Dear design office,

We buy artificial limbs for the public clinics of our region. Our next tender is for an electric above-elbow prosthesis: powered elbow, forearm and three-digit electric hand. We need 200 a year, in one adult size, for left or right arms. It should be a mid-priced product, and our clinics must be able to repair it with hand tools.

The wearer lifts 1 kg through a full bend, from straight to at least 120 degrees, within 2.5 s. With no power the arm still holds a 5 kg bag, and closed fingertips resist 175 N prising them apart. The hand opens to 80 mm and pinches with 35 N. If the battery dies, the sound hand must bend or straighten the arm with no more than 80 N, and open the fingers. The hand must turn to any angle about the forearm, and the wearer changes the battery one-handed.

One charge lasts an 8-hour day with 100 bends and 400 grips. The arm weighs at most 1.5 kg without socket and glove. From elbow to wrist it is nowhere more than 80 mm across, so that it passes through a sleeve. It is worn under clothes, in sweat, and taken off for washing.

Many wearers have no usable muscle signal, so a shoulder harness of 19 mm webbing commands it. That must take no more than 12 N, and survive a 300 N shrug.

These sizes are fixed: 260 mm from elbow axis to wrist face; a 45 mm wrist; hands with an M12 x 1.5 stud 12 mm long, some of them solid; sockets riveted with 4 mm rivets at 27 mm pitch; chargers of 9 to 20 V with a 5.5 x 2.1 mm plug.

We expect a maker of orthopaedic devices with its own machining, sheet metal, laminating, printing and rubber work, and regular suppliers of castings, mouldings, heat treatment, springs, electronics and drives.

Regards,
Prosthetics purchasing

# The design

**What the elbow and the hand must bear**

A load in the grip sits 355 mm from the elbow axis. 1 kg there asks 9.81 × 0.355 = 3.5 N m, and the forearm's own weight adds about 1.3, so the elbow must lift 4.8 N m. I estimate 6.1 while it speeds up. A 5 kg bag asks 17.4 + 1.3 = 18.7 N m, so I design for 20 N m held without power.

At the closed tips the fingers have a lever of 53 mm and the thumb 55 mm. 175 N between them is 18.9 N m at the finger pivot, and I take 19.

The sound hand must overcome the elbow with 80 N at about 0.34 m, or 27 N m. The joint therefore has to hold 20 N m and give way below 27.

**Choices that set the layout**

| Question | Chosen | Alternative | Why it loses |
|---|---|---|---|
| Elbow motor | along the forearm, driving a worm | across the elbow | motor, gearhead and brake are 80 mm long and fill the whole permitted width |
| Holding the elbow | two-start worm, spring-applied motor brake | single-start worm that holds by friction | at the same total ratio and a friction of 0.1, the worm's efficiency falls from 0.64 to 0.48, and 5.6 N m rated becomes 4.2; 4.8 is needed |
| Giving way | slip clutch in the worm wheel, 6 N m | clutch on the elbow axis, 24 N m | the same cones would need 2,800 N of spring force instead of 700 |
| Holding a grip | roller backlock | motor current | the motor would draw current and heat up for as long as the hand grips |
| Turning the hand | friction wrist | third motor | one cord already has to command two drives |

**Elbow: hold at 20, slip at 24, brake at 25**

The ratio is 13 × 12 × 4 = 624:1: gearhead, worm with a 24-tooth wheel, then a 12-tooth pinion that walks round a fixed 48-tooth gear.

- Speed: 7,000 rpm / 624 is 67 degrees a second.
- Torque: 23 mN m at 3 A × 624 × 0.39 = 5.6 N m. At 4 A it is 7.5 N m.
- Brake: 40 mN m × 624 = 25 N m, without counting on worm friction.

Two steel cones are pressed into the bronze wheel by three disc springs. At 700 N, 8.2 mm mean radius and 12 degrees, 6 N m needs a friction of 0.11. The nut is therefore set on the bench after running in. Slip at the elbow is 24 N m, or 70 N at the hand.

At slip, the worm's two ball bearings take 6 / 0.012 = 500 N of thrust. A nut clamps their inner rings and a shim their outer rings, and the motor's shaft floats in the worm, so the gearhead's shaft takes no thrust.

Each socket strap takes 12 N m. At its 7 mm square that gives about 295 MPa of bearing pressure, and at the first rivet hole 12,000 / 57.8 = 208 MPa in bending. Half-hard 301 strip yields from 760. The square keys are 0.02 mm tight, which removes play. A screw jacks them out, and the arm then slides from between the riveted straps.

A pin in the fixed gear trips a limit switch at each end of 135 degrees. It reads the elbow itself, so a clutch slip loses no setting.

**A hand that keeps its grip**

Two planetary stages of 6:1, then 3:1 and 5:1, give 540:1. At 2 A the motor gives 13.6 mN m × 540 × 0.66 = 4.8 N m, which pinches with 4.8 / 0.108 = 44 N at the closed tips, or about 40 N after friction in link and pivots. A crossed link swings the thumb 45 degrees against the fingers' 45, leaving about 90 mm between the pads.

Six rollers lock the gear train against its housing ring at a 7-degree wedge, and the motor's claws free them before they drive. A sprung lever holds that ring by a notch. The ring slips from 20 N m at the fingers, and pressing the lever frees them without power. At 20 N m the sector's teeth carry 20 / 0.0175 = 1,140 N, hence their 11.5 mm face.

**A wrist without an end stop**

The stud screws into a steel spindle running in two acetal bushes. 5 kg hung 35 mm off the wrist axis asks 1.7 N m. Four disc springs in single file would press a shoe on the spindle with 240 N, for about 1.2 N m of friction, and the wrist would turn until the bag hung below it. The shoe needs more than 240 × 1.7 / 1.2 = 340 N, so the springs are stacked in two pairs. These press with 480 N, for about 2.4 N m, which leaves a reserve for a wet shoe. Run right in, the friction screw holds the spindle while hands are changed; a fifth of a turn back from there sets the 480 N. The hand is screwed home with about 4 N m, so that turning the wrist doesn't unscrew it. Two sprung pins carry the motor current on a pad and a ring, so the wrist turns endlessly. The pins stay 1.5 mm clear of a solid stud.

**A cord that survives a shrug**

A slider with two magnets passes a linear Hall sensor over 5 mm. The spring asks 4 N at rest and 9 N at full pull. A ball meets a ramp at half pull and adds 3 N there, making 9.5 N before friction. Once the software exists, half pull is to run a drive one way, full pull the other, and a double tug is to change drives. Each cord knot bears on a steel washer, and the harness loop is welded.

**Materials and processes at 200 a year**

Moulds for the large covers would not pay back, so these are sintered. Only the silicone needs a mould.

| Pieces | Material | Process and what it asks |
|---|---|---|
| Shell, elbow housing, discs, battery tray and cover, carrier, hood, guard, shoe, switch case and slider, clip | PA12 | sintered; 0.1 to 0.3 mm gaps |
| Straps | 301 strip | laser, broached square, passivated |
| Axle, keys, clutch cones, worm collar, first sun, sun shaft, ring gear, claw carrier | 42CrMo4 | turned or milled; cut or broached |
| Worm, elbow gears, hand pinion and wheel, countershaft, sector, lock shaft, release lever | 16MnCr5 | turned or milled; teeth hobbed; case-hardened; journals ground |
| Lock ring | 100Cr6 | turned, hardened, ground |
| Yoke plates, worm block, chassis, finger carrier | 6061 | milled; related bores in one clamping |
| Frame sides, finger cores | 6061 | laser, bent, then reamed |
| Wrist collar, hand base, motor sleeve, bearing spacers | 6061 | turned; all but the spacers anodised |
| Thumb core | 7075 | milled |
| Spindle, pivot pins | 303 | turned |
| Planets | brass | hobbed |
| Bushes, first carrier, link | bronze | turned; link by laser |
| Wrist bushes, motor cap | acetal | turned |
| Digit covers | silicone | pressed round the cores |
| Springs; circuit boards | spring wire; FR4 | coiled; etched, reflowed and lacquered |

Bought: both motors, the worm wheel bored to order, bearings, rollers, disc springs, pack, switches, connectors, harness loop and fasteners.

**Leads**

The harness lead enters through a slot in the elbow. There is one slot on each side, for left and right arms. The lead hangs free for the whole swing, so the socket must end 8 mm clear of the elbow ball. The seven board sockets all differ, which helps to keep each plug to its own. Service loops let the board come out at the wrist while plugged in.

**Assembly and repair**

The hand, wrist unit and elbow unit are built separately. The elbow unit slides into the shell from the elbow end and is screwed fast. Then come the housing, straps, keys and discs, followed by the battery tray. The wrist unit goes in last, after plugging in, and the hand screws onto it. The hand, wrist unit and elbow unit come out again in reverse order with hex keys and screwdrivers; the battery tray is bonded and stays in the shell.

**Check against the brief**

| Target | Verdict |
|---|---|
| 1 kg, 120 degrees, 2.5 s | met by calculation: 135 degrees in about 2 s at rated speed |
| 5 kg without power | elbow and wrist met by calculation: the elbow slips at 24 N m where the bag asks 18.7, and the wrist at 2.4 N m where it asks 1.7; grip missed, since its backlock may slip (below) |
| 175 N at the tips | missed: 19 / 0.108 = 176 N by calculation, but the backlock may slip until its wedge is flatter, and the ring until its release spring is stiffer (below); then to be tested, since backlock and ring both depend on the grease |
| 80 mm opening, 35 N pinch | opening met: about 90 mm; pinch met at the closed tips, about 40 N; half open, where the levers are longer, to be tested |
| Dead arm, 80 N | elbow to be tested: 70 N by calculation, or 74 N against the forearm's weight, which leaves 8% for gear friction and scatter in the clutch; a lever frees the fingers, but whether one hand can press it and spread them is to be tried |
| Hand at any angle, one-handed battery | hand met: endless friction wrist; battery to be tried by wearers, who must open the nail latch and change the pack with the same hand |
| 8-hour day | to be tested: 100 bends and returns of 4 s at 3.3 A take 367 mAh, 400 grips of 1 s at 1 A 111, and the controller's 30 mA 240: 718 of 1,000 |
| 1.5 kg | met by estimate: 1.3 kg |
| 80 mm across | met: 68.6 mm over the button, and about 75 mm diagonally over the elbow discs |
| 12 N command, 300 N shrug | command missed until the controller's software is written (below); both forces to be tested: the command takes 9.5 N by calculation, to which the friction of ball, slider and cord adds |
| Fixed interfaces, left or right | sizes met as drawn: 260 mm, 45 mm wrist, M12 x 1.5 stud 12 mm long, 4 mm holes at 27 mm pitch, 5.5 x 2.1 mm jack, and a harness loop 21.5 − 2.5 = 19 mm wide inside; the button changes sides with the arm. Charging from 9 V is not shown: 9 − 8.4 = 0.6 V is left for fuse, diode and charger, whose voltage drops must be worked out |
| Sweat | to be tested: there are no seals, only the hand's glove, so both circuit boards are lacquered, all but their contacts and the track on which the pull switch's slider runs |
| Hand-tool repair | met for exchanging hand, wrist unit and elbow unit; missed for pressed and bonded parts and the clutch setting, which need a workshop. Question to the buyer: may clinics swap the unit, or the shell with its tray, and leave such work to the maker? |
| Mid price | not costed: made and bought parts must be priced before the tender. Question to the buyer: what price counts as mid? |

Weak spots, all of which must be cured:

- The backlock needs grease with a friction of 0.08 to 0.11. Below that it slips; above it the motor struggles to free a full grip. The first hands must prove it. A slip drops what the hand holds, so the wedge must be made flat enough to hold with the grease at its slipperiest, worn, warm or wet; the motor may then need more than its limit of 2 A to free a full grip, so opening must be tested with the grease at its stickiest, and rollers and ring under the harder squeeze.
- The fingers slip only 5% above their held load, and a change of friction at the notch can use that up. The release spring must be made stiffer, and the gear teeth worked out for the higher load.
- The controller's software is still to be written, and the current limits and cord commands depend on it.

**A grip that may slip**

The model that follows still has the 7-degree wedge, and its controller has no software. The wedge must be made flatter, the release spring stiffer, and the software written, before an arm goes to a wearer.

design.py (build123d, millimetres) builds the pieces and their assembly, and ends with product, the parts list, where each made piece names the folder of its shop programs. Its other words: bodies: what moves as one, the first standing still; joins: how the copies of a body hold; joints: a tree, each at 0 in the pose drawn; stops: copies that meet at the end of a range; loops: pins that close a linkage; couples: gears, screws, belts and cables; followers: pushed along until they touch; springs: their two ends; cables: drawn only; order: each copy with the way it comes from, and how far; show: about six seconds of the product at work; stands: false if it is held, hung or bolted down; mounted: what a wall, door or bench holds; beside: lies by the product; yearly: how many are made in a year; spec: the ratings, loads, sizes and flows of such a product; drives: what moves each axis; tools: tool points with their payload. Part 1 of 4:

FILE: design.py
"""Above-elbow prosthesis: powered elbow, friction wrist, three-digit electric hand, harness pull switch."""
import functools
import math
from collections import namedtuple

from build123d import *


Gear = namedtuple("Gear", "module teeth shift backlash")
Turning = namedtuple("Turning", "outside inside lead", defaults=[(), 0.3])  # steps are (diameter, from z, to z)
Connector = namedtuple("Connector", "family ways")
Spring = namedtuple("Spring", "outer wire active_coils free_length fitted_length")
Stack = namedtuple("Stack", "outside inside thick count fitted_height")  # of disc springs in series
Drilling = namedtuple("Drilling", "kind at along d depth through mouth", defaults=[False, 0])
UP, DOWN, BACK, FRONT, TO_ELBOW, TO_HAND = (0, 0, 1), (0, 0, -1), (0, 1, 0), (0, -1, 0), (1, 0, 0), (-1, 0, 0)
SIDES = (1, -1)
PITCH = {2: 0.4, 2.5: 0.45, 3: 0.5, 4: 0.7, 8: 1, 10: 1, 12: 1.5, 16: 1}
CLEARANCE = {2: 2.4, 2.5: 2.9, 3: 3.4}
COUNTERSUNK = 2.24  # head of an ISO 10642 screw, in diameters
RUN, TIGHT, PRINT_GAP, END_PLAY = 0.04, 0.03, 0.2, 0.1
BORE_LEAD = 0.3
RING_NIP, JOURNAL_NIP = 0.05, 0.008  # of a steel ring that carries torque in aluminium, and of a ball bearing's journal, m5
UNDERSIZE, BEARING_NIP = 0.02, 0.01  # of the reamers for a pressed dowel and for a ball bearing, N7


def polar(radius, angle, centre=(0, 0)):
    return centre[0] + radius * math.cos(math.radians(angle)), centre[1] + radius * math.sin(math.radians(angle))


def bearing_to(a, b):
    return math.degrees(math.atan2(b[1] - a[1], b[0] - a[0]))


def pitch_radius(gear):
    return gear.module * gear.teeth / 2


def tip(gear):
    return 2 * (pitch_radius(gear) + gear.module * (1 + gear.shift))


def apex(a, from_a, b, from_b):
    """The point at two given distances from a and b, left of the line from a to b."""
    span = math.dist(a, b)
    return polar(from_a, bearing_to(a, b) + math.degrees(math.acos((from_a**2 + span**2 - from_b**2) / (2 * from_a * span))), a)


# ---------------------------------------------------------------- Skeleton
# The elbow axis is z, the hand lies toward -x, and the arm bends toward -y.
AXIS_HEIGHT, FOREARM = 34, 260
FLEXION, MOST_FLEXION = 120, 135
OPENING = 45

# ---------------------------------------------------------------- Shell and elbow housing
# Rows: x, front, back, half height, fullness of front and back
SHELL_ROWS = [(-259, 22.5, 22.5, 22.5, 2, 2), (-234, 22.5, 22.7, 22.6, 2, 2), (-209, 22.7, 23.4, 23, 2, 2),
              (-184, 23.8, 25.5, 24.8, 2.1, 2), (-159, 26.2, 29.3, 28, 2.3, 2.1), (-134, 29, 32, 30.8, 2.7, 2.1),
              (-109, 30.3, 33, 32.2, 3, 2.1), (-84, 30.6, 33, 32.2, 3.1, 2.2), (-59, 30.7, 32.8, 31.4, 3.1, 2.2),
              (-34, 31, 32.4, 30, 3, 2.3), (-10, 31, 31, 28.2, 2.3, 2.3)]
SHELL_END = SHELL_ROWS[-1][0]
WALL = 2
BALL_R, BALL_FLAT = 32.5, 27.5
CABLE_SLOT_AT, CABLE_SLOT_Z, CABLE_SLOT, CABLE_SLOT_EDGE = -54, 15.2, (15, 5.2, 2), 0.6  # one slot each side, for a left or a right arm
SHELF_CORNER, SHELF_T = (10, -11), 1  # a shelf behind the upper slot keeps the lead off the elbow gear
DISC_D, DISC_FROM, DISC_TO, DISC_EDGE, DISC_MOUTH = 34, 27.9, 34, 1.8, 17
STRAP_Z, STRAP_T, STRAP_W, STRAP_L, STRAP_EYE, STRAP_END_R, STRAP_NECK_R = 29.25, 2.5, 12, 93, 25, 4, 6  # half-hard strip, which yields from 760 MPa
STRAP_HOLE, STRAP_HOLES = 4, (33, 60, 87)  # for the socket's rivets
BUTTON_X, BUTTON_SEAT, BUTTON_BOSS, BUTTON_D, BEZEL_D = -103, 31, 27.8, 16, 19
WRIST_SCREW_X, WRIST_SCREW_SEAT, WRIST_SCREW_ANGLES = -247, 21.7, (0, 90, 180, 270)
SHELL_SCREWS, BALL_SCREW_X, SCREW_SEAT, SCREW_SEAT_D = ((-15, 1), (-64, 1), (-15, -1)), 2, 27, 5.2  # x and side in y
SOUND_HOLE, SOUND_HOLE_X = 2, -211  # in the underside, for the sounder
BALL_SCREWS = ((-1, 1), (1, 1), (1, -1))  # sides in y and z

# ---------------------------------------------------------------- Battery bay
FRAME_X, FRAME_H, FRAME_SEAT = (-128, -47.5), 30, -26.4
BAY_X, BAY_H, BAY_FLOOR, BAY_WALL = (-118.5, -52.5), 24.4, -9, 1.3
COVER_BACK, TAB_GAP_X, TAB_GAP, TAB_W, NAIL_NOTCH = -27.4, -58.5, (1.4, 20), 14, 1.4
JACK_X, JACK_FACE, JACK_NOSE, JACK_SCREW_Z = -113, -30.2, 7, 7  # the jack lies flush with the cover
JACK_BODY, JACK_EARS = (8, 9, 9), (5, 2.5, 19)
PACK, PACK_X, PACK_KEY = (49, 17, 24), -81, 4  # one corner is cut, so that the pack goes in one way only
HOOK_T, HOOK_W, HOOK_Z, HOOK_END, HOOK_Y, BARB = 1.6, 4, 9.6, -17, -19.6, 0.8
LATCH_T, LATCH_BEND, LATCH_Y, LATCH_BRIDGE, TAB_BACK = 1.2, -16.4, -26.9, (-28, -26.2), -28.6
FOAM, FOAM_XS, FOAM_SEAT = (10, 2.5, 16), (-98, -68), COVER_BACK - 0.4
CONTACTS, CONTACTS_X, CONTACTS_Z, CONTACTS_BACK = (9, 4, 3), -98, -8, -4.5

# ---------------------------------------------------------------- Elbow drive
# Teeth, worm, clutch and bushes run in one plain lithium grease, without EP additives or solids.
ELBOW_GEAR, ELBOW_PINION = Gear(1, 48, -0.3, 0.08), Gear(1, 12, 0.3, 0.08)
WORM_WHEEL, WORM_STARTS, WORM_PITCH_D, WORM_TOOL_TIP = Gear(1, 24, 0, 0.08), 2, 10, 0.68
WORM_PITCH = round(math.pi * WORM_WHEEL.module, 2)
WORM_LEAD = WORM_STARTS * WORM_PITCH
PINION_AT = polar(pitch_radius(ELBOW_GEAR) + pitch_radius(ELBOW_PINION), 190)
WORM_Y = PINION_AT[1] + pitch_radius(WORM_WHEEL) + WORM_PITCH_D / 2
YOKE_IN, YOKE_T, YOKE_W = 12, 5, 22
YOKE_OUT, YOKE_MID = YOKE_IN + YOKE_T, YOKE_IN + YOKE_T / 2
FLANGE_T = 1
HUB = YOKE_IN - FLANGE_T - END_PLAY
GEAR_FROM, WHEEL_FACE, WHEEL_RIM = 4.2, 7, 27
# Slip clutch: disc springs press two cones, which sit on four flats of the pinion's shaft, into the worm wheel with about 700 N.
# It is run in on the bench, and its nut is set so that it slips at 6 N m: 24 N m at the elbow, 70 N at the hand.
CONE_D, CONE_Z, CONE_ANGLE, CONE_LEAD, CONE_PILOT, CONE_RECESS = 17, (0.2, 3), 12, 0.2, 8, (10.5, 0.3)
CLUTCH_SEAT, CLUTCH_SQUARE, CLUTCH_SEAT_END, CLUTCH_THREAD, CLUTCH_THREAD_END = 10, 8.3, -2.6, 8, -5
CLUTCH_FLATS = CLUTCH_SQUARE - 2 * RUN  # the round corners centre the cones; the flats only drive them, and leave them free to slide
CLUTCH_SPRINGS = Stack(16, 8.2, 0.9, 3, 3.2)  # DIN 2093 A 16; 3.75 high when free
THIN_NUT, THRUST_WASHER = (13, 4), (12, 0.5)  # ISO 4035 M8 x 1; DIN 988 6 x 12
AXLE_D, CROSS_PIN_D, CROSS_PIN_Z, PINION_JOURNAL = 12, 4, -3, 6
# Each key is a light drive fit in strap and axle, and a screw in its thread jacks it out; with both keys out, the arm slides from between its straps.
AXLE_SQUARE, AXLE_SOCKET, STRAP_KEY_NIP, STRAP_KEY_FLANGE, STRAP_KEY_LEAD, STRAP_KEY_THREAD = 7, 5, 0.02, (14, 1.25), 0.3, 4
STRAP_KEY_Z = (STRAP_Z - AXLE_SOCKET + 0.3, STRAP_Z + STRAP_T, STRAP_Z + STRAP_T + STRAP_KEY_FLANGE[1])
STOP_R, STOP_PIN_D, STOP_SLOT, STOP_AT, STOP_OVERRUN = 14, 4, 4.2, 105, 1
STOP_ENDS = (STOP_AT + 90 - MOST_FLEXION, STOP_AT + 90)
BLOCK_X, BLOCK_FRONT, BLOCK_BACK, BLOCK_LIP, BLOCK_THROAT, BLOCK_ROW = (-74, -44), -5.5, 23.5, 1.5, 15, -1.5
BLOCK_L = BLOCK_X[1] - BLOCK_X[0]
BLOCK_DOWELS, BLOCK_SCREWS = (-47.5, -70), (-55, -62.5)
POST_AT = (-20, -19)
YOKE_OUTLINE = [(BLOCK_X[0], BLOCK_FRONT), (-44, BLOCK_FRONT), (-39, -13), (-25, -YOKE_W), (7, -YOKE_W), (9, -10),
                (20.5, 1), (20.5, 14), (8, YOKE_W), (BLOCK_X[0], YOKE_W)]
YOKE_WINDOW = ((-43, 12), 26, 9)
WORM_BEARING, SPACER_L, SHIM = (8, 19, 6), 7, (13, 0.5)  # bearing 698; the shim is picked to nip the outer rings by 0.02 to 0.1
WORM_END, WORM_L, WORM_NECK, WORM_SHOULDER, WORM_SHAFT_L, WORM_SOCKET = -24, 12, 18, 21.5, 47, 6
HOOD_WALL, HOOD_FLANGE = 0.9, (17, 1)
MOTOR_D, GEARHEAD_L, MOTOR_L, MOTOR_PILOT, MOTOR_SHAFT, MOTOR_FLAT, MOTOR_PCD, BRAKE = 30, 28, 66, 2, (4, 8.5), 1.5, 24, (22, 14)
MOTOR_HOLES = [polar(MOTOR_PCD / 2, 45 + 90 * k) for k in range(4)]
LIMIT_BODY, LIMIT_OFFSET, LIMIT_HOLES, LIMIT_HOLE_BACK = (12.8, 6.5, 5.8), 2, 6.5, 5
PLUNGER_OUT, PLUNGER_PRESSED, PLUNGER_TRAVEL = 1.8, 1.05, 1.6

AXLE = Turning([(AXLE_D - RUN, -STRAP_Z, STRAP_Z)])
GEAR_BLANK = Turning([(17, -HUB, GEAR_FROM), (tip(ELBOW_GEAR), GEAR_FROM, HUB)], [(AXLE_D, -HUB, HUB)], 0.4)
PINION_SHOULDER = THRUST_WASHER[1] - HUB
PINION_BLANK = Turning([(PINION_JOURNAL - RUN, -YOKE_OUT, PINION_SHOULDER), (CLUTCH_THREAD, PINION_SHOULDER, CLUTCH_SEAT_END), (CLUTCH_SEAT - RUN, CLUTCH_SEAT_END, CONE_Z[1]),
                        (tip(ELBOW_PINION), CONE_Z[1], HUB), (PINION_JOURNAL - RUN, HUB, YOKE_OUT)])
CLUTCH_SPRINGS_Z = -CONE_Z[1] - CLUTCH_SPRINGS.fitted_height
WORM_SHOULDER_D, WORM_COLLAR_T, WORM_RELIEF_D, WORM_RELIEF_W = 11, 2, 6.6, 1.5
WORM_COLLAR_BORE = WORM_BEARING[0] + 0.1
WORM_NUT_FACE = -WORM_SHOULDER - 2 * WORM_BEARING[2] - SPACER_L - WORM_COLLAR_T  # the nut clamps both inner rings and their spacer against the shoulder
WORM_RELIEF = (WORM_NUT_FACE, WORM_NUT_FACE + WORM_RELIEF_W)
WORM_BLANK = Turning([(WORM_BEARING[0], -WORM_SHAFT_L, WORM_RELIEF[1]), (WORM_BEARING[0] + JOURNAL_NIP, WORM_RELIEF[1], -WORM_SHOULDER), (WORM_SHOULDER_D, -WORM_SHOULDER, -WORM_NECK),
                      (7.3, -WORM_NECK, -WORM_L), (WORM_PITCH_D + 2 * WORM_WHEEL.module, -WORM_L, 0)])
WORM_COLLAR = Turning([(WORM_SHOULDER_D, 0, WORM_COLLAR_T)], [(WORM_COLLAR_BORE, 0, WORM_COLLAR_T)], 0.1)
SPACER = Turning([(WORM_BEARING[1] - 0.1, 0, SPACER_L)], [(16, 0, SPACER_L)])
INNER_SPACER = Turning([(WORM_SHOULDER_D, 0, SPACER_L)], [(WORM_COLLAR_BORE, 0, SPACER_L)], 0.1)  # as long as the outer one, so that the nut's force passes by the balls


def flanged(bore_d, seat, length, flange, flange_t):
    """A flanged bush; the flange bears on z = 0."""
    return Turning([(seat + TIGHT, -length, 0), (flange, 0, flange_t)], [(bore_d, -length, flange_t)])


AXLE_BUSH = flanged(AXLE_D, 15, YOKE_T, 18, FLANGE_T)
PINION_BUSH = flanged(PINION_JOURNAL, 8, YOKE_T, 12, FLANGE_T)

# ---------------------------------------------------------------- Wrist; along the forearm from the wrist face
WRIST_D, COLLAR_RIM, COLLAR_L = 45, 1, 18
COLLAR_D, COLLAR_BORE, COLLAR_WEB, BUSH_RECESS, BUSH_SEAT = WRIST_D - 2 * (WALL + PRINT_GAP), 32, 16.5, 1.3, 21
STUD_D, STUD_L, STUD_BORE, STUD_RELIEF = 12, 12, 6, (9.8, 2.5)  # standard hand stud M12 x 1.5
SPINDLE_D, SPINDLE_FLANGE, SPINDLE_THREAD, BUSH_L, BUSH_FLANGE = 18, (24, 2), 14, 4, 1.5
BASE_BACK, BASE_FRONT, BASE_PILOT, PILOT_DEPTH = BUSH_RECESS - BUSH_FLANGE - END_PLAY, -3.5, 10, 1.2
STUD_END, SPINDLE_END = BASE_BACK + STUD_L, COLLAR_WEB + BUSH_FLANGE + SPINDLE_FLANGE[1]
# The friction screw is set from outside; run right in, it holds the spindle while a hand is screwed home or off
FRICTION_Z, FRICTION_ANGLE, FRICTION_SCREW, FRICTION_KEY_HOLE = 8.9, 315, (10, 6), 6.5
SHOE_D, SHOE_BACK, SHOE_SPRINGS = 8.8, 11.2, Stack(8, 3.2, 1, 2, 2.2)  # two nested pairs of springs 0.5 thick, each pair drawn as one; the stack is 2.4 high when free, and presses with 480 N
# The hand's two wires cross the wrist by two sprung pins, which run on a flat pad and a ring round it, and allow 1 mm of run-out.
# The pins are pressed in by half their stroke; let out, they stay 1.5 mm clear of a solid stud
CONTACT_D, CONTACT_HEAD, CONTACT_GAP, CONTACT_SPIGOT = 9, 2.5, 1.5, 6
CONTACT_PIN, CONTACT_ORBIT, CONTACT_GROOVE = 1.5, 3.1, (2.8, 4)
CARRIER_SCREWS = [polar((COLLAR_D + COLLAR_BORE) / 4, a) for a in (45, 135)]
COLLAR = Turning([(WRIST_D, 0, COLLAR_RIM), (COLLAR_D, COLLAR_RIM, COLLAR_L)],
                 [(SPINDLE_FLANGE[0] + 1, 0, BUSH_RECESS), (BUSH_SEAT, BUSH_RECESS, COLLAR_WEB), (COLLAR_BORE, COLLAR_WEB, COLLAR_L)], 0.4)
BASE = Turning([(BASE_PILOT - RUN, BASE_FRONT - 1, BASE_FRONT), (WRIST_D - 0.5, BASE_FRONT, BASE_BACK), (STUD_D, BASE_BACK, STUD_END)], [(STUD_BORE, BASE_FRONT - 1, STUD_END)], 0.5)
SPINDLE = Turning([(SPINDLE_D - 0.1, BASE_BACK, SPINDLE_END - SPINDLE_FLANGE[1]), (SPINDLE_FLANGE[0], SPINDLE_END - SPINDLE_FLANGE[1], SPINDLE_END)], lead=0.4)
WRIST_BUSH = Turning([(BUSH_SEAT + 0.06, -BUSH_L, 0), (SPINDLE_FLANGE[0], 0, BUSH_FLANGE)], [(SPINDLE_D, -BUSH_L, BUSH_FLANGE)], 0.4)

# ---------------------------------------------------------------- Controller
BOARD, BOARD_CORNER, BOARD_T, BOARD_HOLE, BOARD_X, BOARD_Z, CARRIER_RING, CARRIER_WALL = (76, 32), 2, 1.6, 2.4, -198, -8, 3, 3
BOARD_HOLES = [(x, y) for x in (-34.5, 34.5) for y in (-12.5, 12.5)]
CONNECTORS = {"Two-way": Connector("XH", 2), "Three-way": Connector("XH", 3), "Four-way": Connector("XH", 4), "Small two-way": Connector("PH", 2),
              "Two-way power": Connector("Nano-Fit", 2), "Three-way power": Connector("Nano-Fit", 3), "Four-way power": Connector("Nano-Fit", 4)}
SOCKETS = {"hand": ("Two-way", -29, 0), "input": ("Three-way", -6, -9.5), "limits": ("Four-way", 2, -8.5), "charger": ("Small two-way", 9.8, -11.3),  # kind, x, y
           "battery": ("Three-way power", 17.5, -9.5), "button": ("Two-way power", 25.5, -10.8), "elbow": ("Four-way power", 33, 0)}
PIN_PITCH, PH_SCALE = 2.5, 0.8
XH_HIGH, XH_PLUGGED = 7, 9.8  # JST XH
POWER_HIGH, POWER_PLUGGED = 9, 17.5  # Molex Nano-Fit

# ---------------------------------------------------------------- Hand; from the middle of the wrist face
FINGER_PIVOT, THUMB_PIVOT, MOTOR_AT = (-52, 3), (-50, -29.5), (-21, -7)
SIDE_IN, SIDE_T, LUG_IN, LUG_R = 14.5, 2.5, 5.7, 5  # the lugs are set on a gauge after bending: under load they bear on the thumb's bush
SIDE_OUT = SIDE_IN + SIDE_T
ARM_WAY, ARM_ROOT_W, RAMP_FOOT, RAMP_ANGLE, SIDE_BEND_R = 45, 14, 6.2, 35, 6.5
RAMP_RUN = (SIDE_IN - LUG_IN) / math.tan(math.radians(RAMP_ANGLE))
BARREL_R, CHASSIS_Y = 13.5, (-17.5, 13.5)
CAP_D, CAP_FROM, CAP_TO, CAP_EDGE, SLEEVE_D = 27.5, 24.5, 33.3, 2.5, 26
FINGER_SCREW, FINGER_BEND, FINGER_LEAN = (-62, -3), -68, 12
# Digits: x, y, half width and half height along the middle
FINGER_ROWS = [(-55.5, -3, 3.6, 3.4), (-58, -3, 4.8, 4.2), (-63, -3, 5.3, 4.5), (-69, -3, 5.3, 4.5), (-76, -4, 5.5, 4.6),
               (-83, -6.8, 5.5, 4.6), (-89, -11.2, 5.2, 4.5), (-94.5, -17.5, 4.9, 4.4), (-99, -24.5, 4.6, 4.3),
               (-102, -31, 4.3, 4.2), (-103.8, -36, 3.9, 3.9), (-104.8, -39.3, 2.9, 2.9), (-105.2, -40.7, 1.2, 1.2)]
THUMB_ROWS = [(-41.5, -37.2, 1.8, 1.8), (-43, -37, 4.1, 4.1), (-47, -36.5, 6.2, 6.3), (-53, -36.2, 7.2, 7.2), (-60, -37.8, 6.9, 7),
              (-67, -41.3, 6, 6.3), (-74, -44.6, 5.5, 5.7), (-81, -46.8, 5.3, 5.5), (-89, -46.5, 4.5, 5.2), (-96, -45.4, 4, 5.2),
              (-103, -44.4, 3.7, 5.1), (-106.8, -44, 2.8, 4), (-108.2, -43.9, 1.2, 1.8)]
DIGIT_FULLNESS, PAD = 2.7, 1.8
CORE_T, CORE_BEND_R, BEND_K, EYE_R, NOSE_R = 4, 10, 0.43, 5.5, 3.8
CORE_PLAY = 0.25  # for the sheet's thickness; the bushes stand proud and take the thrust
CORE_IN = SIDE_IN - CORE_PLAY - CORE_T
THUMB_BLADE, THUMB_HUB, KEY_HOLE = 4.5, 10, 2.5
PIVOT_D, DIGIT_BUSH_D, DIGIT_BUSH_L, CLIP_GROOVE = 4, 7, 11, (3.2, 0.65)  # E-clip DIN 6799
CRANK, LINK_PIN_D, LINK_T, LINK_W, LINK_EYE, LINK_SLOT = 10, 3, 2.5, 4.5, 3.3, 3
FINGER_CRANK, THUMB_CRANK = polar(CRANK, -10, FINGER_PIVOT), polar(CRANK, 126, THUMB_PIVOT)

# ---------------------------------------------------------------- Hand drive
# Gears and backlock share one light lithium grease of the kind that roller clutches are packed with: no EP additives, no solids.
SUN, PLANET, RING = Gear(0.3, 12, 0.3, 0.03), Gear(0.3, 24, -0.3, 0.03), Gear(0.3, 60, -0.3, -0.03)
HAND_PINION, HAND_WHEEL = Gear(0.6, 14, 0.3, 0.04), Gear(0.6, 42, -0.3, 0.04)
SECTOR_PINION, SECTOR, SECTOR_PINION_TIP = Gear(0.7, 10, 0.4, 0.04), Gear(0.7, 50, -0.4, 0.04), 8.7  # topped, for a land that bears a case
COUNTER_AT = apex(FINGER_PIVOT, pitch_radius(SECTOR) + pitch_radius(SECTOR_PINION), MOTOR_AT, pitch_radius(HAND_PINION) + pitch_radius(HAND_WHEEL))
ORBIT, THIRDS = pitch_radius(SUN) + pitch_radius(PLANET), (0, 120, 240)
SECTOR_SPAN, SECTOR_TOP, SECTOR_RIM, SECTOR_RIM_TOP = (-4, 68), -LINK_SLOT / 2, 14, 1.3
LOCK_SEAT, GEAR_BORE, SLEEVE_BORE, RING_BORE = 22, 22.8, 24.4, 17.4
WHEEL_ROOF, BORE_FLOOR, LOCK_TOP, SLEEVE_FLOOR, MOTOR_FACE = -10.3, -7.3, -3.6, 4.4, 6.5
EAR_R, EAR_Z, PINION_ROOM = 5.5, (2.3, 7), 4.7
BUMPER_R, BUMPER_ORBIT, BUMPER_TOP, BUMPER_AT = 2.5, 15.2, 5, 73
# Backlock: on each lobe of the cam a spring holds two rollers in their wedges, one for each way; the claws free a roller before they take the cam along.
LOCK_BORE, ROLLER, ROLLER_AT, WEDGE, CAM_CROWN = 16, 3, 27, 7, 4.7  # the wedge needs grease with a friction of 0.08 to 0.11; below that it slips, so it must be made flatter
CLAW_SPAN, CLAW_INSIDE, LOST_MOTION, CAM_NOTCH_R = 16.5, 3.7, 7, 1.6
ROLLER_ORBIT = (LOCK_BORE - ROLLER) / 2
CAM_RAMP = polar(ROLLER_ORBIT, WEDGE)[0] - ROLLER / 2
LOCK_SPRING, LOCK_SPRING_ORBIT = Spring(2.4, 0.2, 4, 4.2, round(2 * polar(ROLLER_ORBIT, ROLLER_AT)[1] - ROLLER, 2)), 6
# Safety clutch: a sprung lever holds the lock ring by one of its notches. The ring slips from 20 N m at the fingers, and is free while the lever is pressed.
NOTCHES, NOTCH_FLOOR, NOTCH_R, TOOTH_TIP, TOOTH_W, TOOTH_FLANK = 12, 10, 0.8, 10.4, 1.8, 30
LEVER_PIVOT, LEVER_EYE, LEVER_Z, LEVER_PIN_L, RELEASE = (-10.3, 1.5), 2.5, (-7.05, -4.05), 14, 7
LEVER_BAR, LEVER_SEAT, LEVER_TAIL, LEVER_END = (-8.6, -5.9), -12, (18.5, 21.5), -32  # all through its stroke the tail is 0.8 mm clear of the guard
LEVER_SLOT = ((-13.5, BASE_FRONT), (-10.5, CHASSIS_Y[1]), (BORE_FLOOR, -3.8))
RELEASE_SPRING, RELEASE_SPRING_Y = Spring(5, 0.9, 10, 18.9, 13.5), 9
GUARD_WALL, GUARD_GAP, GUARD_END, GUARD_TOP, GUARD_BOSS, GUARD_SCREWS = 1.2, 0.8, 88, 3, 5, [(-38.7, 21.3), (-16.5, 16.4)]
CAM_Z, CLAW_PLATE, FIRST_PLATE, PLANET_W = (-7.1, -4.1), (-4, -2.5), (0.2, 1.6), 2.5
PLANET_Z = (FIRST_PLATE[1] + END_PLAY, CLAW_PLATE[1] + END_PLAY)
HAND_MOTOR, HAND_MOTOR_BOSS, HAND_MOTOR_PCD, SMALL_PIN = (22, 24), 7, 12, 2  # motor 2224
DOWEL_D = 2.5
CAM_BEARING, TAIL_BEARING = (5, 11, 3, 12.5, 0.8), (4, 10, 4, 11.6, 0.8)  # flanged bearings F685 and MF104ZZ: bore, outside, width, flange and its thickness
HAND_GEAR_Z, LOCK_SQUARE, COUNTER_SEAT, COUNTER_SQUARE = (-13.6, -10.5), 4.2, 5.7, 4.4  # both gears sit on four flats
HAND_WHEEL_HUB, HAND_WHEEL_STEP = 8, 0.3  # the hub alone takes the thrust, and the teeth clear both ball bearings
HAND_RIM_Z, HAND_PINION_Z = (HAND_GEAR_Z[0] + HAND_WHEEL_STEP, HAND_GEAR_Z[1] - HAND_WHEEL_STEP), (HAND_GEAR_Z[0] + 0.2, HAND_GEAR_Z[1])
WIRE_WAY, WIRE_GROOVE, SLEEVE_SLOT, SLEEVE_SCREW_Z = 25, 4.4, 3, 6
SIDE_SCREWS = {1: [(-7, -14.6), (-15, 10), (-24.5, 9.3)], -1: [(-7, -14.6), (-15, 10), (-25, -16)]}
# The dowel next to the tail bearing places the lower frame side; the other only clocks it, in a slot that points at the first
PLACING_DOWEL, CLOCKING_DOWEL, DOWEL_SLOT = (-17, -16.5), (-7, 5.8), (3, DOWEL_D + RUN)
SIDE_DOWELS = {1: [(-7.3, 5.5)], -1: [CLOCKING_DOWEL, PLACING_DOWEL]}
BASE_SCREWS = [(-14, 3.6), (-14, -3.6), (10.5, 11), (10.5, -11)]

SUN_BORE = SMALL_PIN + 0.02  # the first sun is bonded on the motor's shaft
SUN_STUB, SUN_SQUARE, SUN_PILOT, PILOT_SEAT = 3, 2.4, 2, 4  # the second is cut on a shaft of its own, which sits on four flats in the first carrier and runs in the claw carrier's bush
SUN_BLANK = Turning([(tip(SUN), 0, PLANET_W)], [(SUN_BORE, 0, PLANET_W)], 0.1)
PLANET_BLANK = Turning([(tip(PLANET), 0, PLANET_W)], [(DOWEL_D + 0.05, 0, PLANET_W)], 0.1)
RING_BLANK = Turning([(GEAR_BORE + RING_NIP, LOCK_TOP, SLEEVE_FLOOR)], [(RING_BORE, LOCK_TOP, SLEEVE_FLOOR)], 0.2)
LOCK_RING = Turning([(LOCK_SEAT - RUN, BORE_FLOOR, LOCK_TOP - END_PLAY)], [(LOCK_BORE, BORE_FLOOR, LOCK_TOP - END_PLAY)], 0.2)
SUN_SHAFT = Turning([(SUN_PILOT - RUN, CLAW_PLATE[0] + 0.2, PLANET_Z[1]), (tip(SUN), PLANET_Z[1], FIRST_PLATE[0]), (SUN_STUB - RUN, FIRST_PLATE[0], FIRST_PLATE[1] - END_PLAY)], lead=0.1)
PILOT_BUSH = Turning([(PILOT_SEAT + TIGHT, *CLAW_PLATE)], [(SUN_PILOT, *CLAW_PLATE)], 0.1)
FIRST_CARRIER = Turning([(15, *FIRST_PLATE)], [(SUN_SQUARE - 0.2, *FIRST_PLATE)], 0.1)
LOCK_BLANK = Turning([(TAIL_BEARING[0] + JOURNAL_NIP, TAIL_BEARING[4] - TAIL_BEARING[2] - SIDE_IN, HAND_GEAR_Z[0]), (CAM_BEARING[0] + JOURNAL_NIP, HAND_GEAR_Z[0], BORE_FLOOR),
                      (6.5, BORE_FLOOR, CAM_Z[0]), (11, *CAM_Z)], lead=0.2)
HAND_PINION_BLANK = Turning([(tip(HAND_PINION), *HAND_PINION_Z)], [(LOCK_SQUARE - 0.2, *HAND_PINION_Z)], 0.1)
HAND_WHEEL_BLANK = Turning([(HAND_WHEEL_HUB, HAND_GEAR_Z[0], HAND_RIM_Z[0]), (tip(HAND_WHEEL), *HAND_RIM_Z), (HAND_WHEEL_HUB, HAND_RIM_Z[1], HAND_GEAR_Z[1])],
                           [(COUNTER_SQUARE - 0.2, *HAND_GEAR_Z)], 0.1)
COUNTER_BUSH_FLANGE = 0.8
COUNTER_BUSH = flanged(PIVOT_D, 6, SIDE_T, 8, COUNTER_BUSH_FLANGE)
COUNTER_TOP = EAR_Z[0] - COUNTER_BUSH_FLANGE - END_PLAY
COUNTER_BLANK = Turning([(PIVOT_D - RUN, -SIDE_OUT, HAND_GEAR_Z[0]), (COUNTER_SEAT - 0.02, *HAND_GEAR_Z),
                         (SECTOR_PINION_TIP, HAND_GEAR_Z[1], COUNTER_TOP), (PIVOT_D - RUN, COUNTER_TOP, EAR_Z[0] + 3)])
DIGIT_BUSH = Turning([(DIGIT_BUSH_D + TIGHT, 0, DIGIT_BUSH_L)], [(PIVOT_D, 0, DIGIT_BUSH_L)])
SLEEVE_TOP, SLOT_FLOOR = 29.5, SIDE_OUT + 1
SLEEVE = Turning([(SLEEVE_BORE - RUN, SLEEVE_FLOOR, SIDE_OUT + 0.2), (SLEEVE_D, SIDE_OUT + 0.2, CAP_FROM), (SLEEVE_BORE + 0.1, CAP_FROM, SLEEVE_TOP)],  # knurled for the cap
                 [(HAND_MOTOR_BOSS, SLEEVE_FLOOR, MOTOR_FACE), (HAND_MOTOR[0] + 0.2, MOTOR_FACE, SLEEVE_TOP)])
CAP = Turning([(CAP_D, CAP_FROM, CAP_TO)], [(SLEEVE_BORE, CAP_FROM, CAP_TO - 1.7)], 0.4)


def pivot_pin(grip):
    groove_d, groove_w = CLIP_GROOVE
    return Turning([(PIVOT_D - RUN, -grip - groove_w - 1.3, -grip - groove_w), (groove_d, -grip - groove_w, -grip), (PIVOT_D - RUN, -grip, 0), (6.5, 0, 1.2)], lead=0)


PIN_LEAD = 0.4
FINGER_GRIP, THUMB_GRIP = 2 * SIDE_OUT + END_PLAY, 2 * (LUG_IN + SIDE_T) + END_PLAY
FINGER_PIN, THUMB_PIN = pivot_pin(FINGER_GRIP), pivot_pin(THUMB_GRIP)

# ---------------------------------------------------------------- Pull switch and its lead
SWITCH_AT, SWITCH_TURN, SWITCH_BOX, SWITCH_CORNER, SWITCH_HIGH, SWITCH_SCREWS = (-239.5, -153), 3, (30.5, 26), 1, 10.4, (-12.4, 12.4)
SWITCH_WALL, CHANNEL, CORD_Z, CORD_D, LEAD_Y, PULL = 1.2, 19.4, 3.4, 1.2, 6.9, 5
SLIDER_L, SLIDER_Y, SLIDER_Z, RETURN_SPRING = 12, (-8.2, 3.5), (1.4, SWITCH_HIGH), Spring(4, 0.5, 13, 18.1, 14)  # 4 N at rest, 9 N at full pull
# Past full pull, cord, slider, case, clip and loop bear a shrug of 300 N. The cord is braided polyethylene, and each of its knots bears on a steel washer
SPRING_FOOT, KNOT_WASHER, KNOT_L = -10.2, (4, 1.7, 0.3), 3
KNOT_ROOM = KNOT_WASHER[0] + PRINT_GAP
MAGNET, MAGNET_PITCH, MAGNET_TOP = (4, 1.5), 6, 8.3  # two with opposite poles up: the field at the sensor runs evenly from one to the other
SENSOR_X = CHANNEL / 2 - SLIDER_L / 2 - PULL / 2
# A sprung ball keeps the slider against the lid, and at half pull meets a ramp that asks 3 N more
DETENT, DETENT_Y, DETENT_BALL, DETENT_STROKE, STEP_HIGH, STEP_ANGLE = (4, 5), -5.2, 3, 0.7, 0.55, 35
SWITCH_MOUNTS, TAPPING_PILOT = [(x, -8.3) for x in SWITCH_SCREWS], (1.7, 5.5)  # for two screws through the socket's wall
TIE_W = 2.5
CLIP_AT, CLIP_TURN, CLIP_T, CLIP_NECK, CLIP_BODY, CLIP_EYE = (-278.5, -156.5), 225, 5, (12, 4.4), (11, 9, 17), (6, 8)
LOOP_WIRE, LOOP_W, LOOP_L, LOOP_R, LOOP_X = 2.5, 21.5, 10, 2.8, 18.8  # a welded loop for 19 mm webbing
JUNCTION_AT, JUNCTION_TURN = (-33, -110), 30


# ================================================================ Sketches and features
def contour(steps, lead, way=1):
    """Points (r, z) along the steps of a turned face, outside (way 1) or inside (-1), with a lead-in on each free corner."""
    points = []
    for k, (d, low, high) in enumerate(steps):
        ends = []
        for z, inward, other in ((low, 1, steps[k - 1] if k else None), (high, -1, steps[k + 1] if k + 1 < len(steps) else None)):
            rise = way * (d - other[0]) / 2 if other else math.inf
            c = min(lead, (high - low) / 3) if rise > lead + 0.1 else 0
            ends += ([(d / 2 - way * c, z), (d / 2, z + inward * c)] if c else [(d / 2, z)])[::inward]
        points += ends
    return points


def half_section(blank):
    """The half section of a turned piece, to revolve about z."""
    outside = contour(blank.outside, blank.lead)
    inside = contour(blank.inside, blank.lead, -1) or [(0, outside[0][1]), (0, outside[-1][1])]
    with BuildSketch(Plane.XZ) as half:
        Polygon(*outside, *inside[::-1], align=None)
    return half.sketch


def tapped(at, along, d, depth, through=False):
    return Drilling("tap", at, along, d, depth, through, d + 0.3 * (d > 2))


def reamed(at, along, d, depth, through=True, lead=BORE_LEAD):
    return Drilling("ream", at, along, d, depth, through, d + 2 * lead if lead else 0)


def drilled(at, along, d, depth, through=True, mouth=0):
    return Drilling("drill", at, along, d, depth, through, mouth)


def pilot_of(hole):
    """Diameter and depth of the drill that goes before a tap or reamer."""
    if hole.kind == "tap":
        return hole.d - PITCH[hole.d], hole.depth + 1.6 * PITCH[hole.d]
    if hole.kind == "ream":
        return round((hole.d - 0.2) * 20) / 20, hole.depth + 0.6
    return hole.d, hole.depth


def cut(holes):
    """Cuts drilled, reamed and tapped holes, each with its countersink and drill point, in the piece being built."""
    for hole in holes:
        r, (pilot, deep) = hole.d / 2, pilot_of(hole)
        points = [(hole.mouth / 2, 0), (r, hole.mouth / 2 - r)] if hole.mouth > hole.d else [(r, 0)]
        points += [(r, hole.depth)]
        if not hole.through and hole.kind != "drill":
            points += [(pilot / 2, hole.depth), (pilot / 2, deep)]
        points += [(0, hole.depth if hole.through else deep + pilot / 2 * math.tan(math.radians(20))), (0, 0)]
        frame = Plane(hole.at, z_dir=hole.along)
        with BuildSketch(Plane(hole.at, x_dir=frame.x_dir, z_dir=-frame.y_dir)) as half:
            Polygon(*points, align=None)
        revolve(half.sketch, Axis(hole.at, hole.along), mode=Mode.SUBTRACT)


def rod(at, along, d, length, mode=Mode.ADD):
    """A round boss, or with Mode.SUBTRACT a flat-bottomed hole."""
    with Locations(Plane(at, z_dir=along)):
        Cylinder(d / 2, length, align=(Align.CENTER, Align.CENTER, Align.MIN), mode=mode)


def slab(xs, ys, zs, mode=Mode.ADD):
    """A block between two values of each coordinate."""
    with Locations(tuple((a + b) / 2 for a, b in (xs, ys, zs))):
        Box(*(abs(b - a) for a, b in (xs, ys, zs)), mode=mode)


def layer(sketch, low, high, mode=Mode.ADD):
    """A plan sketch extruded between two heights."""
    extrude(sketch.moved(Pos(0, 0, min(low, high))), abs(high - low), dir=UP, mode=mode)


def lever(*eyes):
    """The outline round a chain of eyes (centre, radius), each joined to the first by tangents."""
    (a, ra), rest = eyes[0], eyes[1:]
    with BuildSketch() as plan:
        for centre, radius in eyes:
            with Locations(centre):
                Circle(radius)
        for b, rb in rest:
            way, spread = bearing_to(a, b), math.degrees(math.acos((ra - rb) / math.dist(a, b)))
            Polygon(polar(ra, way - spread, a), polar(rb, way - spread, b), polar(rb, way + spread, b), polar(ra, way + spread, a), align=None)
    return plan.sketch


def eased(plan, radius):
    """The plan with its inside corners rounded for a mill."""
    outline = plan.face().outer_wire().offset_2d(radius).offset_2d(-radius)
    return Face(outline) if Face(outline).normal_at().Z > 0 else -Face(outline)


def d_hole(d, flat):
    """A round hole with one flat toward +x."""
    with BuildSketch() as plan:
        Circle(d / 2)
        with Locations((flat + d / 2, 0)):
            Rectangle(d, d, mode=Mode.SUBTRACT)
    return plan.sketch


def four_flats(d, across):
    """A round hole with four flats."""
    with BuildSketch() as plan:
        Circle(d / 2)
        Rectangle(across, across, mode=Mode.INTERSECT)
    return plan.sketch


def round_the_square(across):
    """What is milled from a shaft to leave four flats."""
    with BuildSketch() as plan:
        Circle(across)
        Rectangle(across, across, mode=Mode.SUBTRACT)
    return plan.sketch


def relief(d, zs, outside):
    """Cuts a groove round the piece being built."""
    with BuildSketch() as plan:
        Circle(outside / 2)
        Circle(d / 2, mode=Mode.SUBTRACT)
    layer(plan.sketch, *zs, Mode.SUBTRACT)


def fan(centre, angles, outside, inside=0):
    """The part of a ring that lies between two angles."""
    with BuildSketch() as plan:
        Polygon(centre, *(polar(3 * outside, a, centre) for a in angles), align=None)
        with Locations(centre):
            Circle(outside, mode=Mode.INTERSECT)
            if inside:
                Circle(inside, mode=Mode.SUBTRACT)
    return plan.sketch


@functools.cache
def toothed(gear, addendum=1.1, dedendum=1.25):
    """An involute outline with a tooth on +x."""
    pitch, step = pitch_radius(gear), 360 / gear.teeth
    angle = math.radians(20)
    base, root, top = pitch * math.cos(angle), pitch + gear.module * (gear.shift - dedendum), pitch + gear.module * (gear.shift + addendum)
    thick = math.pi * pitch / gear.teeth + 2 * gear.shift * gear.module * math.tan(angle) - gear.backlash

    def half_angle(r):
        roll = math.acos(min(base / r, 1))
        return math.degrees(thick / 2 / pitch + math.tan(angle) - angle - math.tan(roll) + roll)

    radii = [root + (top - root) * f for f in (0, 0.2, 0.4, 0.6, 0.8, 1)]
    edges = []
    for k in range(gear.teeth):
        rising, falling = ([Vector(polar(r, k * step + side * half_angle(r))) for r in radii] for side in (-1, 1))
        edges += [Edge.make_spline(rising), Edge.make_line(rising[-1], falling[-1]), Edge.make_spline(falling[::-1]),
                  Edge.make_line(falling[0], polar(root, (k + 1) * step - half_angle(root)))]
    return Face(Wire(edges))


def gaps(gear):
    """What the hob takes from a blank."""
    return Face(Wire.make_circle(tip(gear) / 2 + gear.module), [toothed(gear).outer_wire()])


def meshed(gear, at, turn, other, other_at):
    """The angle at which the other gear's teeth fall into the gaps of the first."""
    way = bearing_to(at, other_at)
    return way + 180 - (180 - gear.teeth * (way - turn)) / other.teeth


def oval(front, back, high, full_front, full_back, count=24):
    """A section between ellipse (2) and rectangle, reaching front to -x, back to +x and high both ways."""
    points = []
    for k in range(count):
        c, s = polar(1, 360 * k / count - 80)
        wide, n = (back, full_back) if c > 0 else (front, full_front)
        r = (abs(c) ** n + abs(s) ** n) ** (-1 / n)
        points.append(Vector(r * c * wide, r * s * high))
    return Face(Wire([Edge.make_spline(points, periodic=True, parameters=list(range(count + 1)))]))


def turned(blank):
    with BuildPart() as piece:
        revolve(half_section(blank), Axis.Z)
    return piece.part


def coil(spring):
    """The room that the coil fills"""
    return turned(Turning([(spring.outer, 0, spring.fitted_length)], [(spring.outer - 2 * spring.wire, 0, spring.fitted_length)], 0))


def spur(blank, gear, low, high):
    with BuildPart() as piece:
        revolve(half_section(blank), Axis.Z)
        layer(gaps(gear), low, high, Mode.SUBTRACT)
    return piece.part


# ================================================================ Covers
@functools.cache
def skin(inset=0.0):
    """The forearm's body, or the one that lies inset under it and runs past both ends."""
    past = {0: -1, len(SHELL_ROWS) - 1: 1} if inset else {}
    return Solid.make_loft([(Plane.YZ.offset(x + past.get(k, 0) * 0.2) * oval(front - inset, back - inset, high - inset, *full)).outer_wire()
                            for k, (x, front, back, high, *full) in enumerate(SHELL_ROWS)])


def side_plan(xs, high, radius):
    """A rounded rectangle, as seen from the front."""
    with BuildSketch(Plane.XZ) as plan:
        with Locations((sum(xs) / 2, 0)):
            RectangleRounded(xs[1] - xs[0], high, radius)
    return plan.sketch


def through_front(xs, high, radius, y, mode=Mode.ADD, to=-40):
    extrude(side_plan(xs, high, radius).moved(Pos(0, y, 0)), y - to, dir=FRONT, mode=mode)


def grown(xs, by):
    return xs[0] - by, xs[1] + by


def yoke_rails(xs, side, lip):
    """Two rails that bear on the edges of the yoke plates, with lips over their outer faces."""
    for up in SIDES:
        slab(xs, (side * (YOKE_W + 0.15), side * 36), (up * (YOKE_IN + PRINT_GAP), up * (YOKE_OUT + 2)))
        if lip:
            slab(xs, (side * (YOKE_W - 2), side * 36), (up * (YOKE_OUT + PRINT_GAP), up * (YOKE_OUT + 2)))


def screw_seat(x, side, up):
    rod((x, side * SCREW_SEAT, up * YOKE_MID), (0, side, 0), SCREW_SEAT_D, 8, Mode.SUBTRACT)
    rod((x, side * YOKE_W, up * YOKE_MID), (0, side, 0), CLEARANCE[2.5], 8, Mode.SUBTRACT)


def make_forearm_shell():
    with BuildPart() as fittings:
        yoke_rails((BLOCK_X[0] - 2, SHELL_END - 1), 1, lip=True)
        yoke_rails((-27, SHELL_END - 1), -1, lip=False)
        for up in SIDES:  # the yoke stops on these
            slab((BLOCK_X[0] - 2, BLOCK_X[0] - PRINT_GAP), (YOKE_W - 2, 36), (up * (YOKE_IN + 1), up * (YOKE_OUT + 2)))
        rod((BUTTON_X, 0, BUTTON_BOSS), UP, BEZEL_D + 5, 10)
        through_front(grown(FRAME_X, 2), FRAME_H + 4, 4, FRAME_SEAT + WALL)
        add(skin(WALL / 2), mode=Mode.INTERSECT)
    with BuildPart() as shell:
        add(skin())
        add(skin(WALL), mode=Mode.SUBTRACT)
        add(fittings.part)
        for up in SIDES:
            rod((0, 0, up * BALL_FLAT), (0, 0, up), DISC_D + 1.2, 10, Mode.SUBTRACT)
            for x, side in SHELL_SCREWS:
                screw_seat(x, side, up)
        rod((BUTTON_X, 0, BUTTON_SEAT), UP, BEZEL_D + 2 * PRINT_GAP, 5, Mode.SUBTRACT)
        rod((BUTTON_X, 0, BUTTON_BOSS - 1), UP, BUTTON_D + 2 * PRINT_GAP, 10, Mode.SUBTRACT)
        through_front(grown(FRAME_X, PRINT_GAP), FRAME_H + 2 * PRINT_GAP, 2.2, FRAME_SEAT, Mode.SUBTRACT)
        through_front(grown(BAY_X, BAY_WALL + PRINT_GAP), BAY_H + 2 * (BAY_WALL + PRINT_GAP), 1.5, FRAME_SEAT + 2 * WALL, Mode.SUBTRACT)
        for angle in WRIST_SCREW_ANGLES:
            way = (0, *polar(1, angle))
            rod((WRIST_SCREW_X, *polar(WRIST_SCREW_SEAT, angle)), way, SCREW_SEAT_D, 3, Mode.SUBTRACT)
            rod((WRIST_SCREW_X, *polar(COLLAR_BORE / 2, angle)), way, CLEARANCE[2.5], 8, Mode.SUBTRACT)
        rod((FRICTION_Z - FOREARM, *polar(COLLAR_BORE / 2, FRICTION_ANGLE)), (0, *polar(1, FRICTION_ANGLE)), FRICTION_KEY_HOLE, 8, Mode.SUBTRACT)
        rod((SOUND_HOLE_X, 0, 0), DOWN, SOUND_HOLE, WRIST_D, Mode.SUBTRACT)
    return shell.part


def ball(inset):
    """A sphere with a flat under each disc."""
    radius, flat = BALL_R - inset, BALL_FLAT - inset
    rim = math.sqrt(radius**2 - flat**2)
    with BuildPart() as body:
        with BuildSketch(Plane.XZ):
            with BuildLine():
                ThreePointArc((-rim, -flat), (-radius, 0), (-rim, flat))
                Polyline((-rim, flat), (0, flat), (0, -flat), (-rim, -flat))
            make_face()
        revolve(axis=Axis.Z)
    return body.part


def slot_plane(up):
    """Square to the way out through a cable slot, on the elbow's axis."""
    return Plane((0, 0, up * CABLE_SLOT_Z), x_dir=polar(1, CABLE_SLOT_AT + 90), z_dir=polar(1, CABLE_SLOT_AT))


def make_elbow_housing():
    mouth, sill = SHELL_END + PRINT_GAP, CABLE_SLOT_Z - CABLE_SLOT[1] / 2
    with BuildPart() as fittings:
        for side in SIDES:
            yoke_rails((mouth - 1, BALL_SCREW_X + 4), side, lip=True)
        slab((SHELF_CORNER[0], BALL_R), (SHELF_CORNER[1], -BALL_R), (sill - SHELF_T, sill))
        add(ball(WALL / 2), mode=Mode.INTERSECT)
    with BuildPart() as housing:
        add(ball(0))
        add(ball(WALL), mode=Mode.SUBTRACT)
        for up in SIDES:
            with BuildSketch(slot_plane(up)):
                RectangleRounded(*CABLE_SLOT)
            extrude(amount=BALL_R, mode=Mode.SUBTRACT)
            fillet(housing.edges(Select.LAST).filter_by(lambda edge: abs((edge @ 0.5).length - BALL_R) < 0.01 and abs((edge @ 0.5).Z - up * CABLE_SLOT_Z) < CABLE_SLOT[1]), CABLE_SLOT_EDGE)
        add(fittings.part)
        split(bisect_by=Plane.YZ.offset(mouth))
        with BuildSketch():  # it slides over the axle
            SlotCenterPoint((mouth, 0), (0, 0), AXLE_D + 1)
        extrude(amount=BALL_R, both=True, mode=Mode.SUBTRACT)
        for side, up in BALL_SCREWS:
            screw_seat(BALL_SCREW_X, side, up)
    return housing.part


def make_elbow_disc():
    with BuildPart() as disc:
        rod((0, 0, DISC_FROM), UP, DISC_D, DISC_TO - DISC_FROM)
        fillet(disc.edges().sort_by(Axis.Z)[-1], DISC_EDGE)
        with BuildSketch() as pocket:
            Circle(STRAP_EYE / 2 + PRINT_GAP)
            with Locations((0, -DISC_D / 2)):
                Rectangle(DISC_MOUTH, DISC_D)
        layer(pocket.sketch, DISC_FROM, STRAP_Z + STRAP_T, Mode.SUBTRACT)
        rod((0, 0, STRAP_KEY_Z[2]), DOWN, STRAP_KEY_FLANGE[0] + 2 * PRINT_GAP, STRAP_KEY_FLANGE[1], Mode.SUBTRACT)
        cut([drilled((0, 0, DISC_TO), DOWN, CLEARANCE[3], DISC_TO - DISC_FROM, mouth=3 * COUNTERSUNK)])
    return disc.part

def cut_corner(xs, high, leg, ys, mode=Mode.ADD):
    """A wedge in the upper corner, toward the hand, of a block."""
    with BuildSketch(Plane.XZ.offset(-ys[1])) as wedge:
        Polygon((xs[0], high / 2), (xs[0], high / 2 - leg), (xs[0] + leg, high / 2), align=None)
    extrude(wedge.sketch, ys[1] - ys[0], dir=FRONT, mode=mode)


def make_battery_tray():
    room, lane = grown((PACK_X, PACK_X), PACK[0] / 2 + PRINT_GAP), TAB_W / 2 + 3 * PRINT_GAP
    with BuildPart() as tray:
        through_front(FRAME_X, FRAME_H, 2, FRAME_SEAT)
        add(skin(), mode=Mode.INTERSECT)
        through_front(grown(BAY_X, BAY_WALL), BAY_H + 2 * BAY_WALL, 1.3, BAY_FLOOR + BAY_WALL, to=FRAME_SEAT)
        through_front(BAY_X, BAY_H, 0.5, BAY_FLOOR, Mode.SUBTRACT)
        for up in SIDES:  # ribs that hold the pack and seat the cover
            slab((room[0] - BAY_WALL, room[0]), (COVER_BACK, BAY_FLOOR), (up * JACK_BODY[2] / 2, up * BAY_H / 2))
            slab((room[1], BAY_X[1]), (COVER_BACK, BAY_FLOOR), (up * lane, up * BAY_H / 2))
            slab((BAY_X[0] - BAY_WALL, BAY_X[0]), (HOOK_Y - END_PLAY, HOOK_END + 0.5), grown((up * HOOK_Z,) * 2, HOOK_W / 2 + PRINT_GAP), Mode.SUBTRACT)
        cut_corner(room, BAY_H, PACK_KEY, (COVER_BACK, BAY_FLOOR))  # the pack's key
        slab((BAY_X[0], room[0] - BAY_WALL), (BAY_FLOOR, BAY_FLOOR + BAY_WALL), (-9, 9), Mode.SUBTRACT)  # way out for the jack's lead
        slab((BAY_X[1], BAY_X[1] + BAY_WALL), (LATCH_Y - END_PLAY, LATCH_Y + 2.5), (-lane, lane), Mode.SUBTRACT)  # the latch's catch
        through_front((BAY_X[1] - 1, BAY_X[1] + NAIL_NOTCH), TAB_W, 0.5, TAB_BACK - PRINT_GAP, Mode.SUBTRACT)  # for a nail
        xs, zs = grown((CONTACTS_X, CONTACTS_X), CONTACTS[0] / 2 + PRINT_GAP), grown((CONTACTS_Z, CONTACTS_Z), CONTACTS[2] / 2 + PRINT_GAP)
        slab((xs[0], xs[1] + BAY_WALL), (BAY_FLOOR, CONTACTS_BACK + BAY_WALL), grown(zs, BAY_WALL))  # seat of the pack's contacts
        slab(xs, (BAY_FLOOR, CONTACTS_BACK), zs, Mode.SUBTRACT)
    return tray.part


def make_battery_cover():
    (hooked, latched), gap, outside = grown(BAY_X, -PRINT_GAP), grown((TAB_GAP_X, TAB_GAP_X), TAB_GAP[0] / 2), -40
    free_leg, fast_leg, root = latched - LATCH_T, latched - 2 * LATCH_T, gap[0] - 2
    with BuildPart() as cover:
        through_front((hooked, latched), BAY_H - 2 * PRINT_GAP, 0.5, COVER_BACK)
        slab((gap[0], latched), (outside, COVER_BACK), grown((0, 0), TAB_W / 2 + 3 * PRINT_GAP), Mode.SUBTRACT)
        through_front(gap, TAB_GAP[1], 0.5, TAB_BACK, Mode.SUBTRACT)
        with BuildSketch() as latch:  # a U with a square barb; a nail under the tab's lip draws it back and lifts the cover
            Polygon((root, LATCH_BRIDGE[0]), (fast_leg, LATCH_BRIDGE[0]), (fast_leg, LATCH_BEND - LATCH_T), (free_leg, LATCH_BEND - LATCH_T), (free_leg, TAB_BACK),
                    (gap[1], TAB_BACK), (gap[1], outside), (latched, outside), (latched, TAB_BACK - 1.3), (latched - 0.5, TAB_BACK - 1.2), (latched, TAB_BACK),
                    (latched, LATCH_Y), (latched + BARB, LATCH_Y), (latched + BARB, LATCH_Y + 0.5), (latched, LATCH_Y + 2.2), (latched, LATCH_BEND),
                    (fast_leg - LATCH_T, LATCH_BEND), (fast_leg - LATCH_T, LATCH_BRIDGE[1]), (root, LATCH_BRIDGE[1]), align=None)
            outer, inner = latch.vertices().group_by(Axis.Y)[:-3:-1]
            fillet(outer, LATCH_T + 0.5)
            fillet(inner, 0.5)
        extrude(amount=TAB_W / 2, both=True)
        add(skin(), mode=Mode.INTERSECT)
        for up in SIDES:
            with BuildSketch(Plane.XY.offset(up * HOOK_Z)):
                Polygon((hooked, COVER_BACK), (hooked, HOOK_Y), (hooked - BARB, HOOK_Y), (hooked - BARB, HOOK_Y + 1), (hooked + 0.3, HOOK_END),
                        (hooked + HOOK_T, HOOK_END), (hooked + HOOK_T, COVER_BACK), align=None)
            extrude(amount=HOOK_W / 2, both=True)
        for x in FOAM_XS:
            slab(grown((x, x), FOAM[0] / 2 + 0.5), (FOAM_SEAT, COVER_BACK), grown((0, 0), FOAM[2] / 2 + 0.5), Mode.SUBTRACT)
        rod((JACK_X, COVER_BACK, 0), FRONT, JACK_NOSE + 2 * PRINT_GAP, 5, Mode.SUBTRACT)
        cut([drilled((JACK_X, JACK_FACE - PRINT_GAP, up * JACK_SCREW_Z), BACK, CLEARANCE[2], 3, mouth=2 * COUNTERSUNK + 4 * PRINT_GAP) for up in SIDES])
    return cover.part


# ================================================================ Elbow
def strap_plan():
    with BuildSketch() as plan:
        with Locations((0, -STRAP_L / 2)):
            RectangleRounded(STRAP_W, STRAP_L, STRAP_END_R)
        Circle(STRAP_EYE / 2)
        fillet(plan.vertices().filter_by(lambda v: abs(v.X) > 1 and -STRAP_EYE / 2 < v.Y < -1), STRAP_NECK_R)
        with Locations([(0, -y) for y in STRAP_HOLES]):
            Circle(STRAP_HOLE / 2, mode=Mode.SUBTRACT)
    return plan.sketch


def make_socket_strap():
    with BuildPart() as strap:
        layer(strap_plan(), 0, STRAP_T)
        Box(AXLE_SQUARE, AXLE_SQUARE, 3 * STRAP_T, mode=Mode.SUBTRACT)
    return strap.part


AXLE_PILOT_D, AXLE_PILOT_DEPTH = AXLE_SQUARE - 0.1, AXLE_SOCKET + 1
AXLE_HOLES = [*(tapped((0, 0, up * (STRAP_Z - AXLE_PILOT_DEPTH)), (0, 0, -up), 3, 7) for up in SIDES), reamed((AXLE_D / 2, 0, CROSS_PIN_Z), TO_HAND, CROSS_PIN_D, AXLE_D, lead=0)]
STRAP_KEY_HOLE = Drilling("tap", (0, 0, STRAP_KEY_Z[2]), DOWN, STRAP_KEY_THREAD, STRAP_KEY_Z[2] - STRAP_KEY_Z[0], True, 3 * COUNTERSUNK - 2 * (DISC_TO - STRAP_KEY_Z[2]))


def make_elbow_axle():
    with BuildPart() as axle:
        revolve(half_section(AXLE), Axis.Z)
        with BuildSketch() as socket:
            Rectangle(AXLE_SQUARE, AXLE_SQUARE)
        for up in SIDES:
            rod((0, 0, up * STRAP_Z), (0, 0, -up), AXLE_PILOT_D, AXLE_PILOT_DEPTH, Mode.SUBTRACT)
            layer(socket.sketch, up * (STRAP_Z - AXLE_SOCKET), up * STRAP_Z, Mode.SUBTRACT)
        cut(AXLE_HOLES)
    return axle.part


def make_strap_key():
    (end, shoulder, top), square = STRAP_KEY_Z, grown((0, 0), (AXLE_SQUARE + STRAP_KEY_NIP) / 2)
    with BuildPart() as key:
        slab(square, square, (end, shoulder))
        chamfer(key.edges().group_by(Axis.Z)[0], STRAP_KEY_LEAD)
        rod((0, 0, shoulder), UP, STRAP_KEY_FLANGE[0], top - shoulder)
        cut([STRAP_KEY_HOLE])
    return key.part


GEAR_HOLES = [reamed((*polar(STOP_R, STOP_AT), HUB), DOWN, STOP_PIN_D - UNDERSIZE, HUB - GEAR_FROM),
              *(drilled((*polar(15, STOP_AT + 45 * k), HUB), DOWN, 8, HUB - GEAR_FROM) for k in range(1, 8)),
              reamed((GEAR_BLANK.outside[0][0] / 2, 0, CROSS_PIN_Z), TO_HAND, CROSS_PIN_D - UNDERSIZE, GEAR_BLANK.outside[0][0], lead=0)]


def make_elbow_gear():
    with BuildPart() as gear:
        add(spur(GEAR_BLANK, ELBOW_GEAR, GEAR_FROM, HUB))
        cut(GEAR_HOLES)
    return gear.part
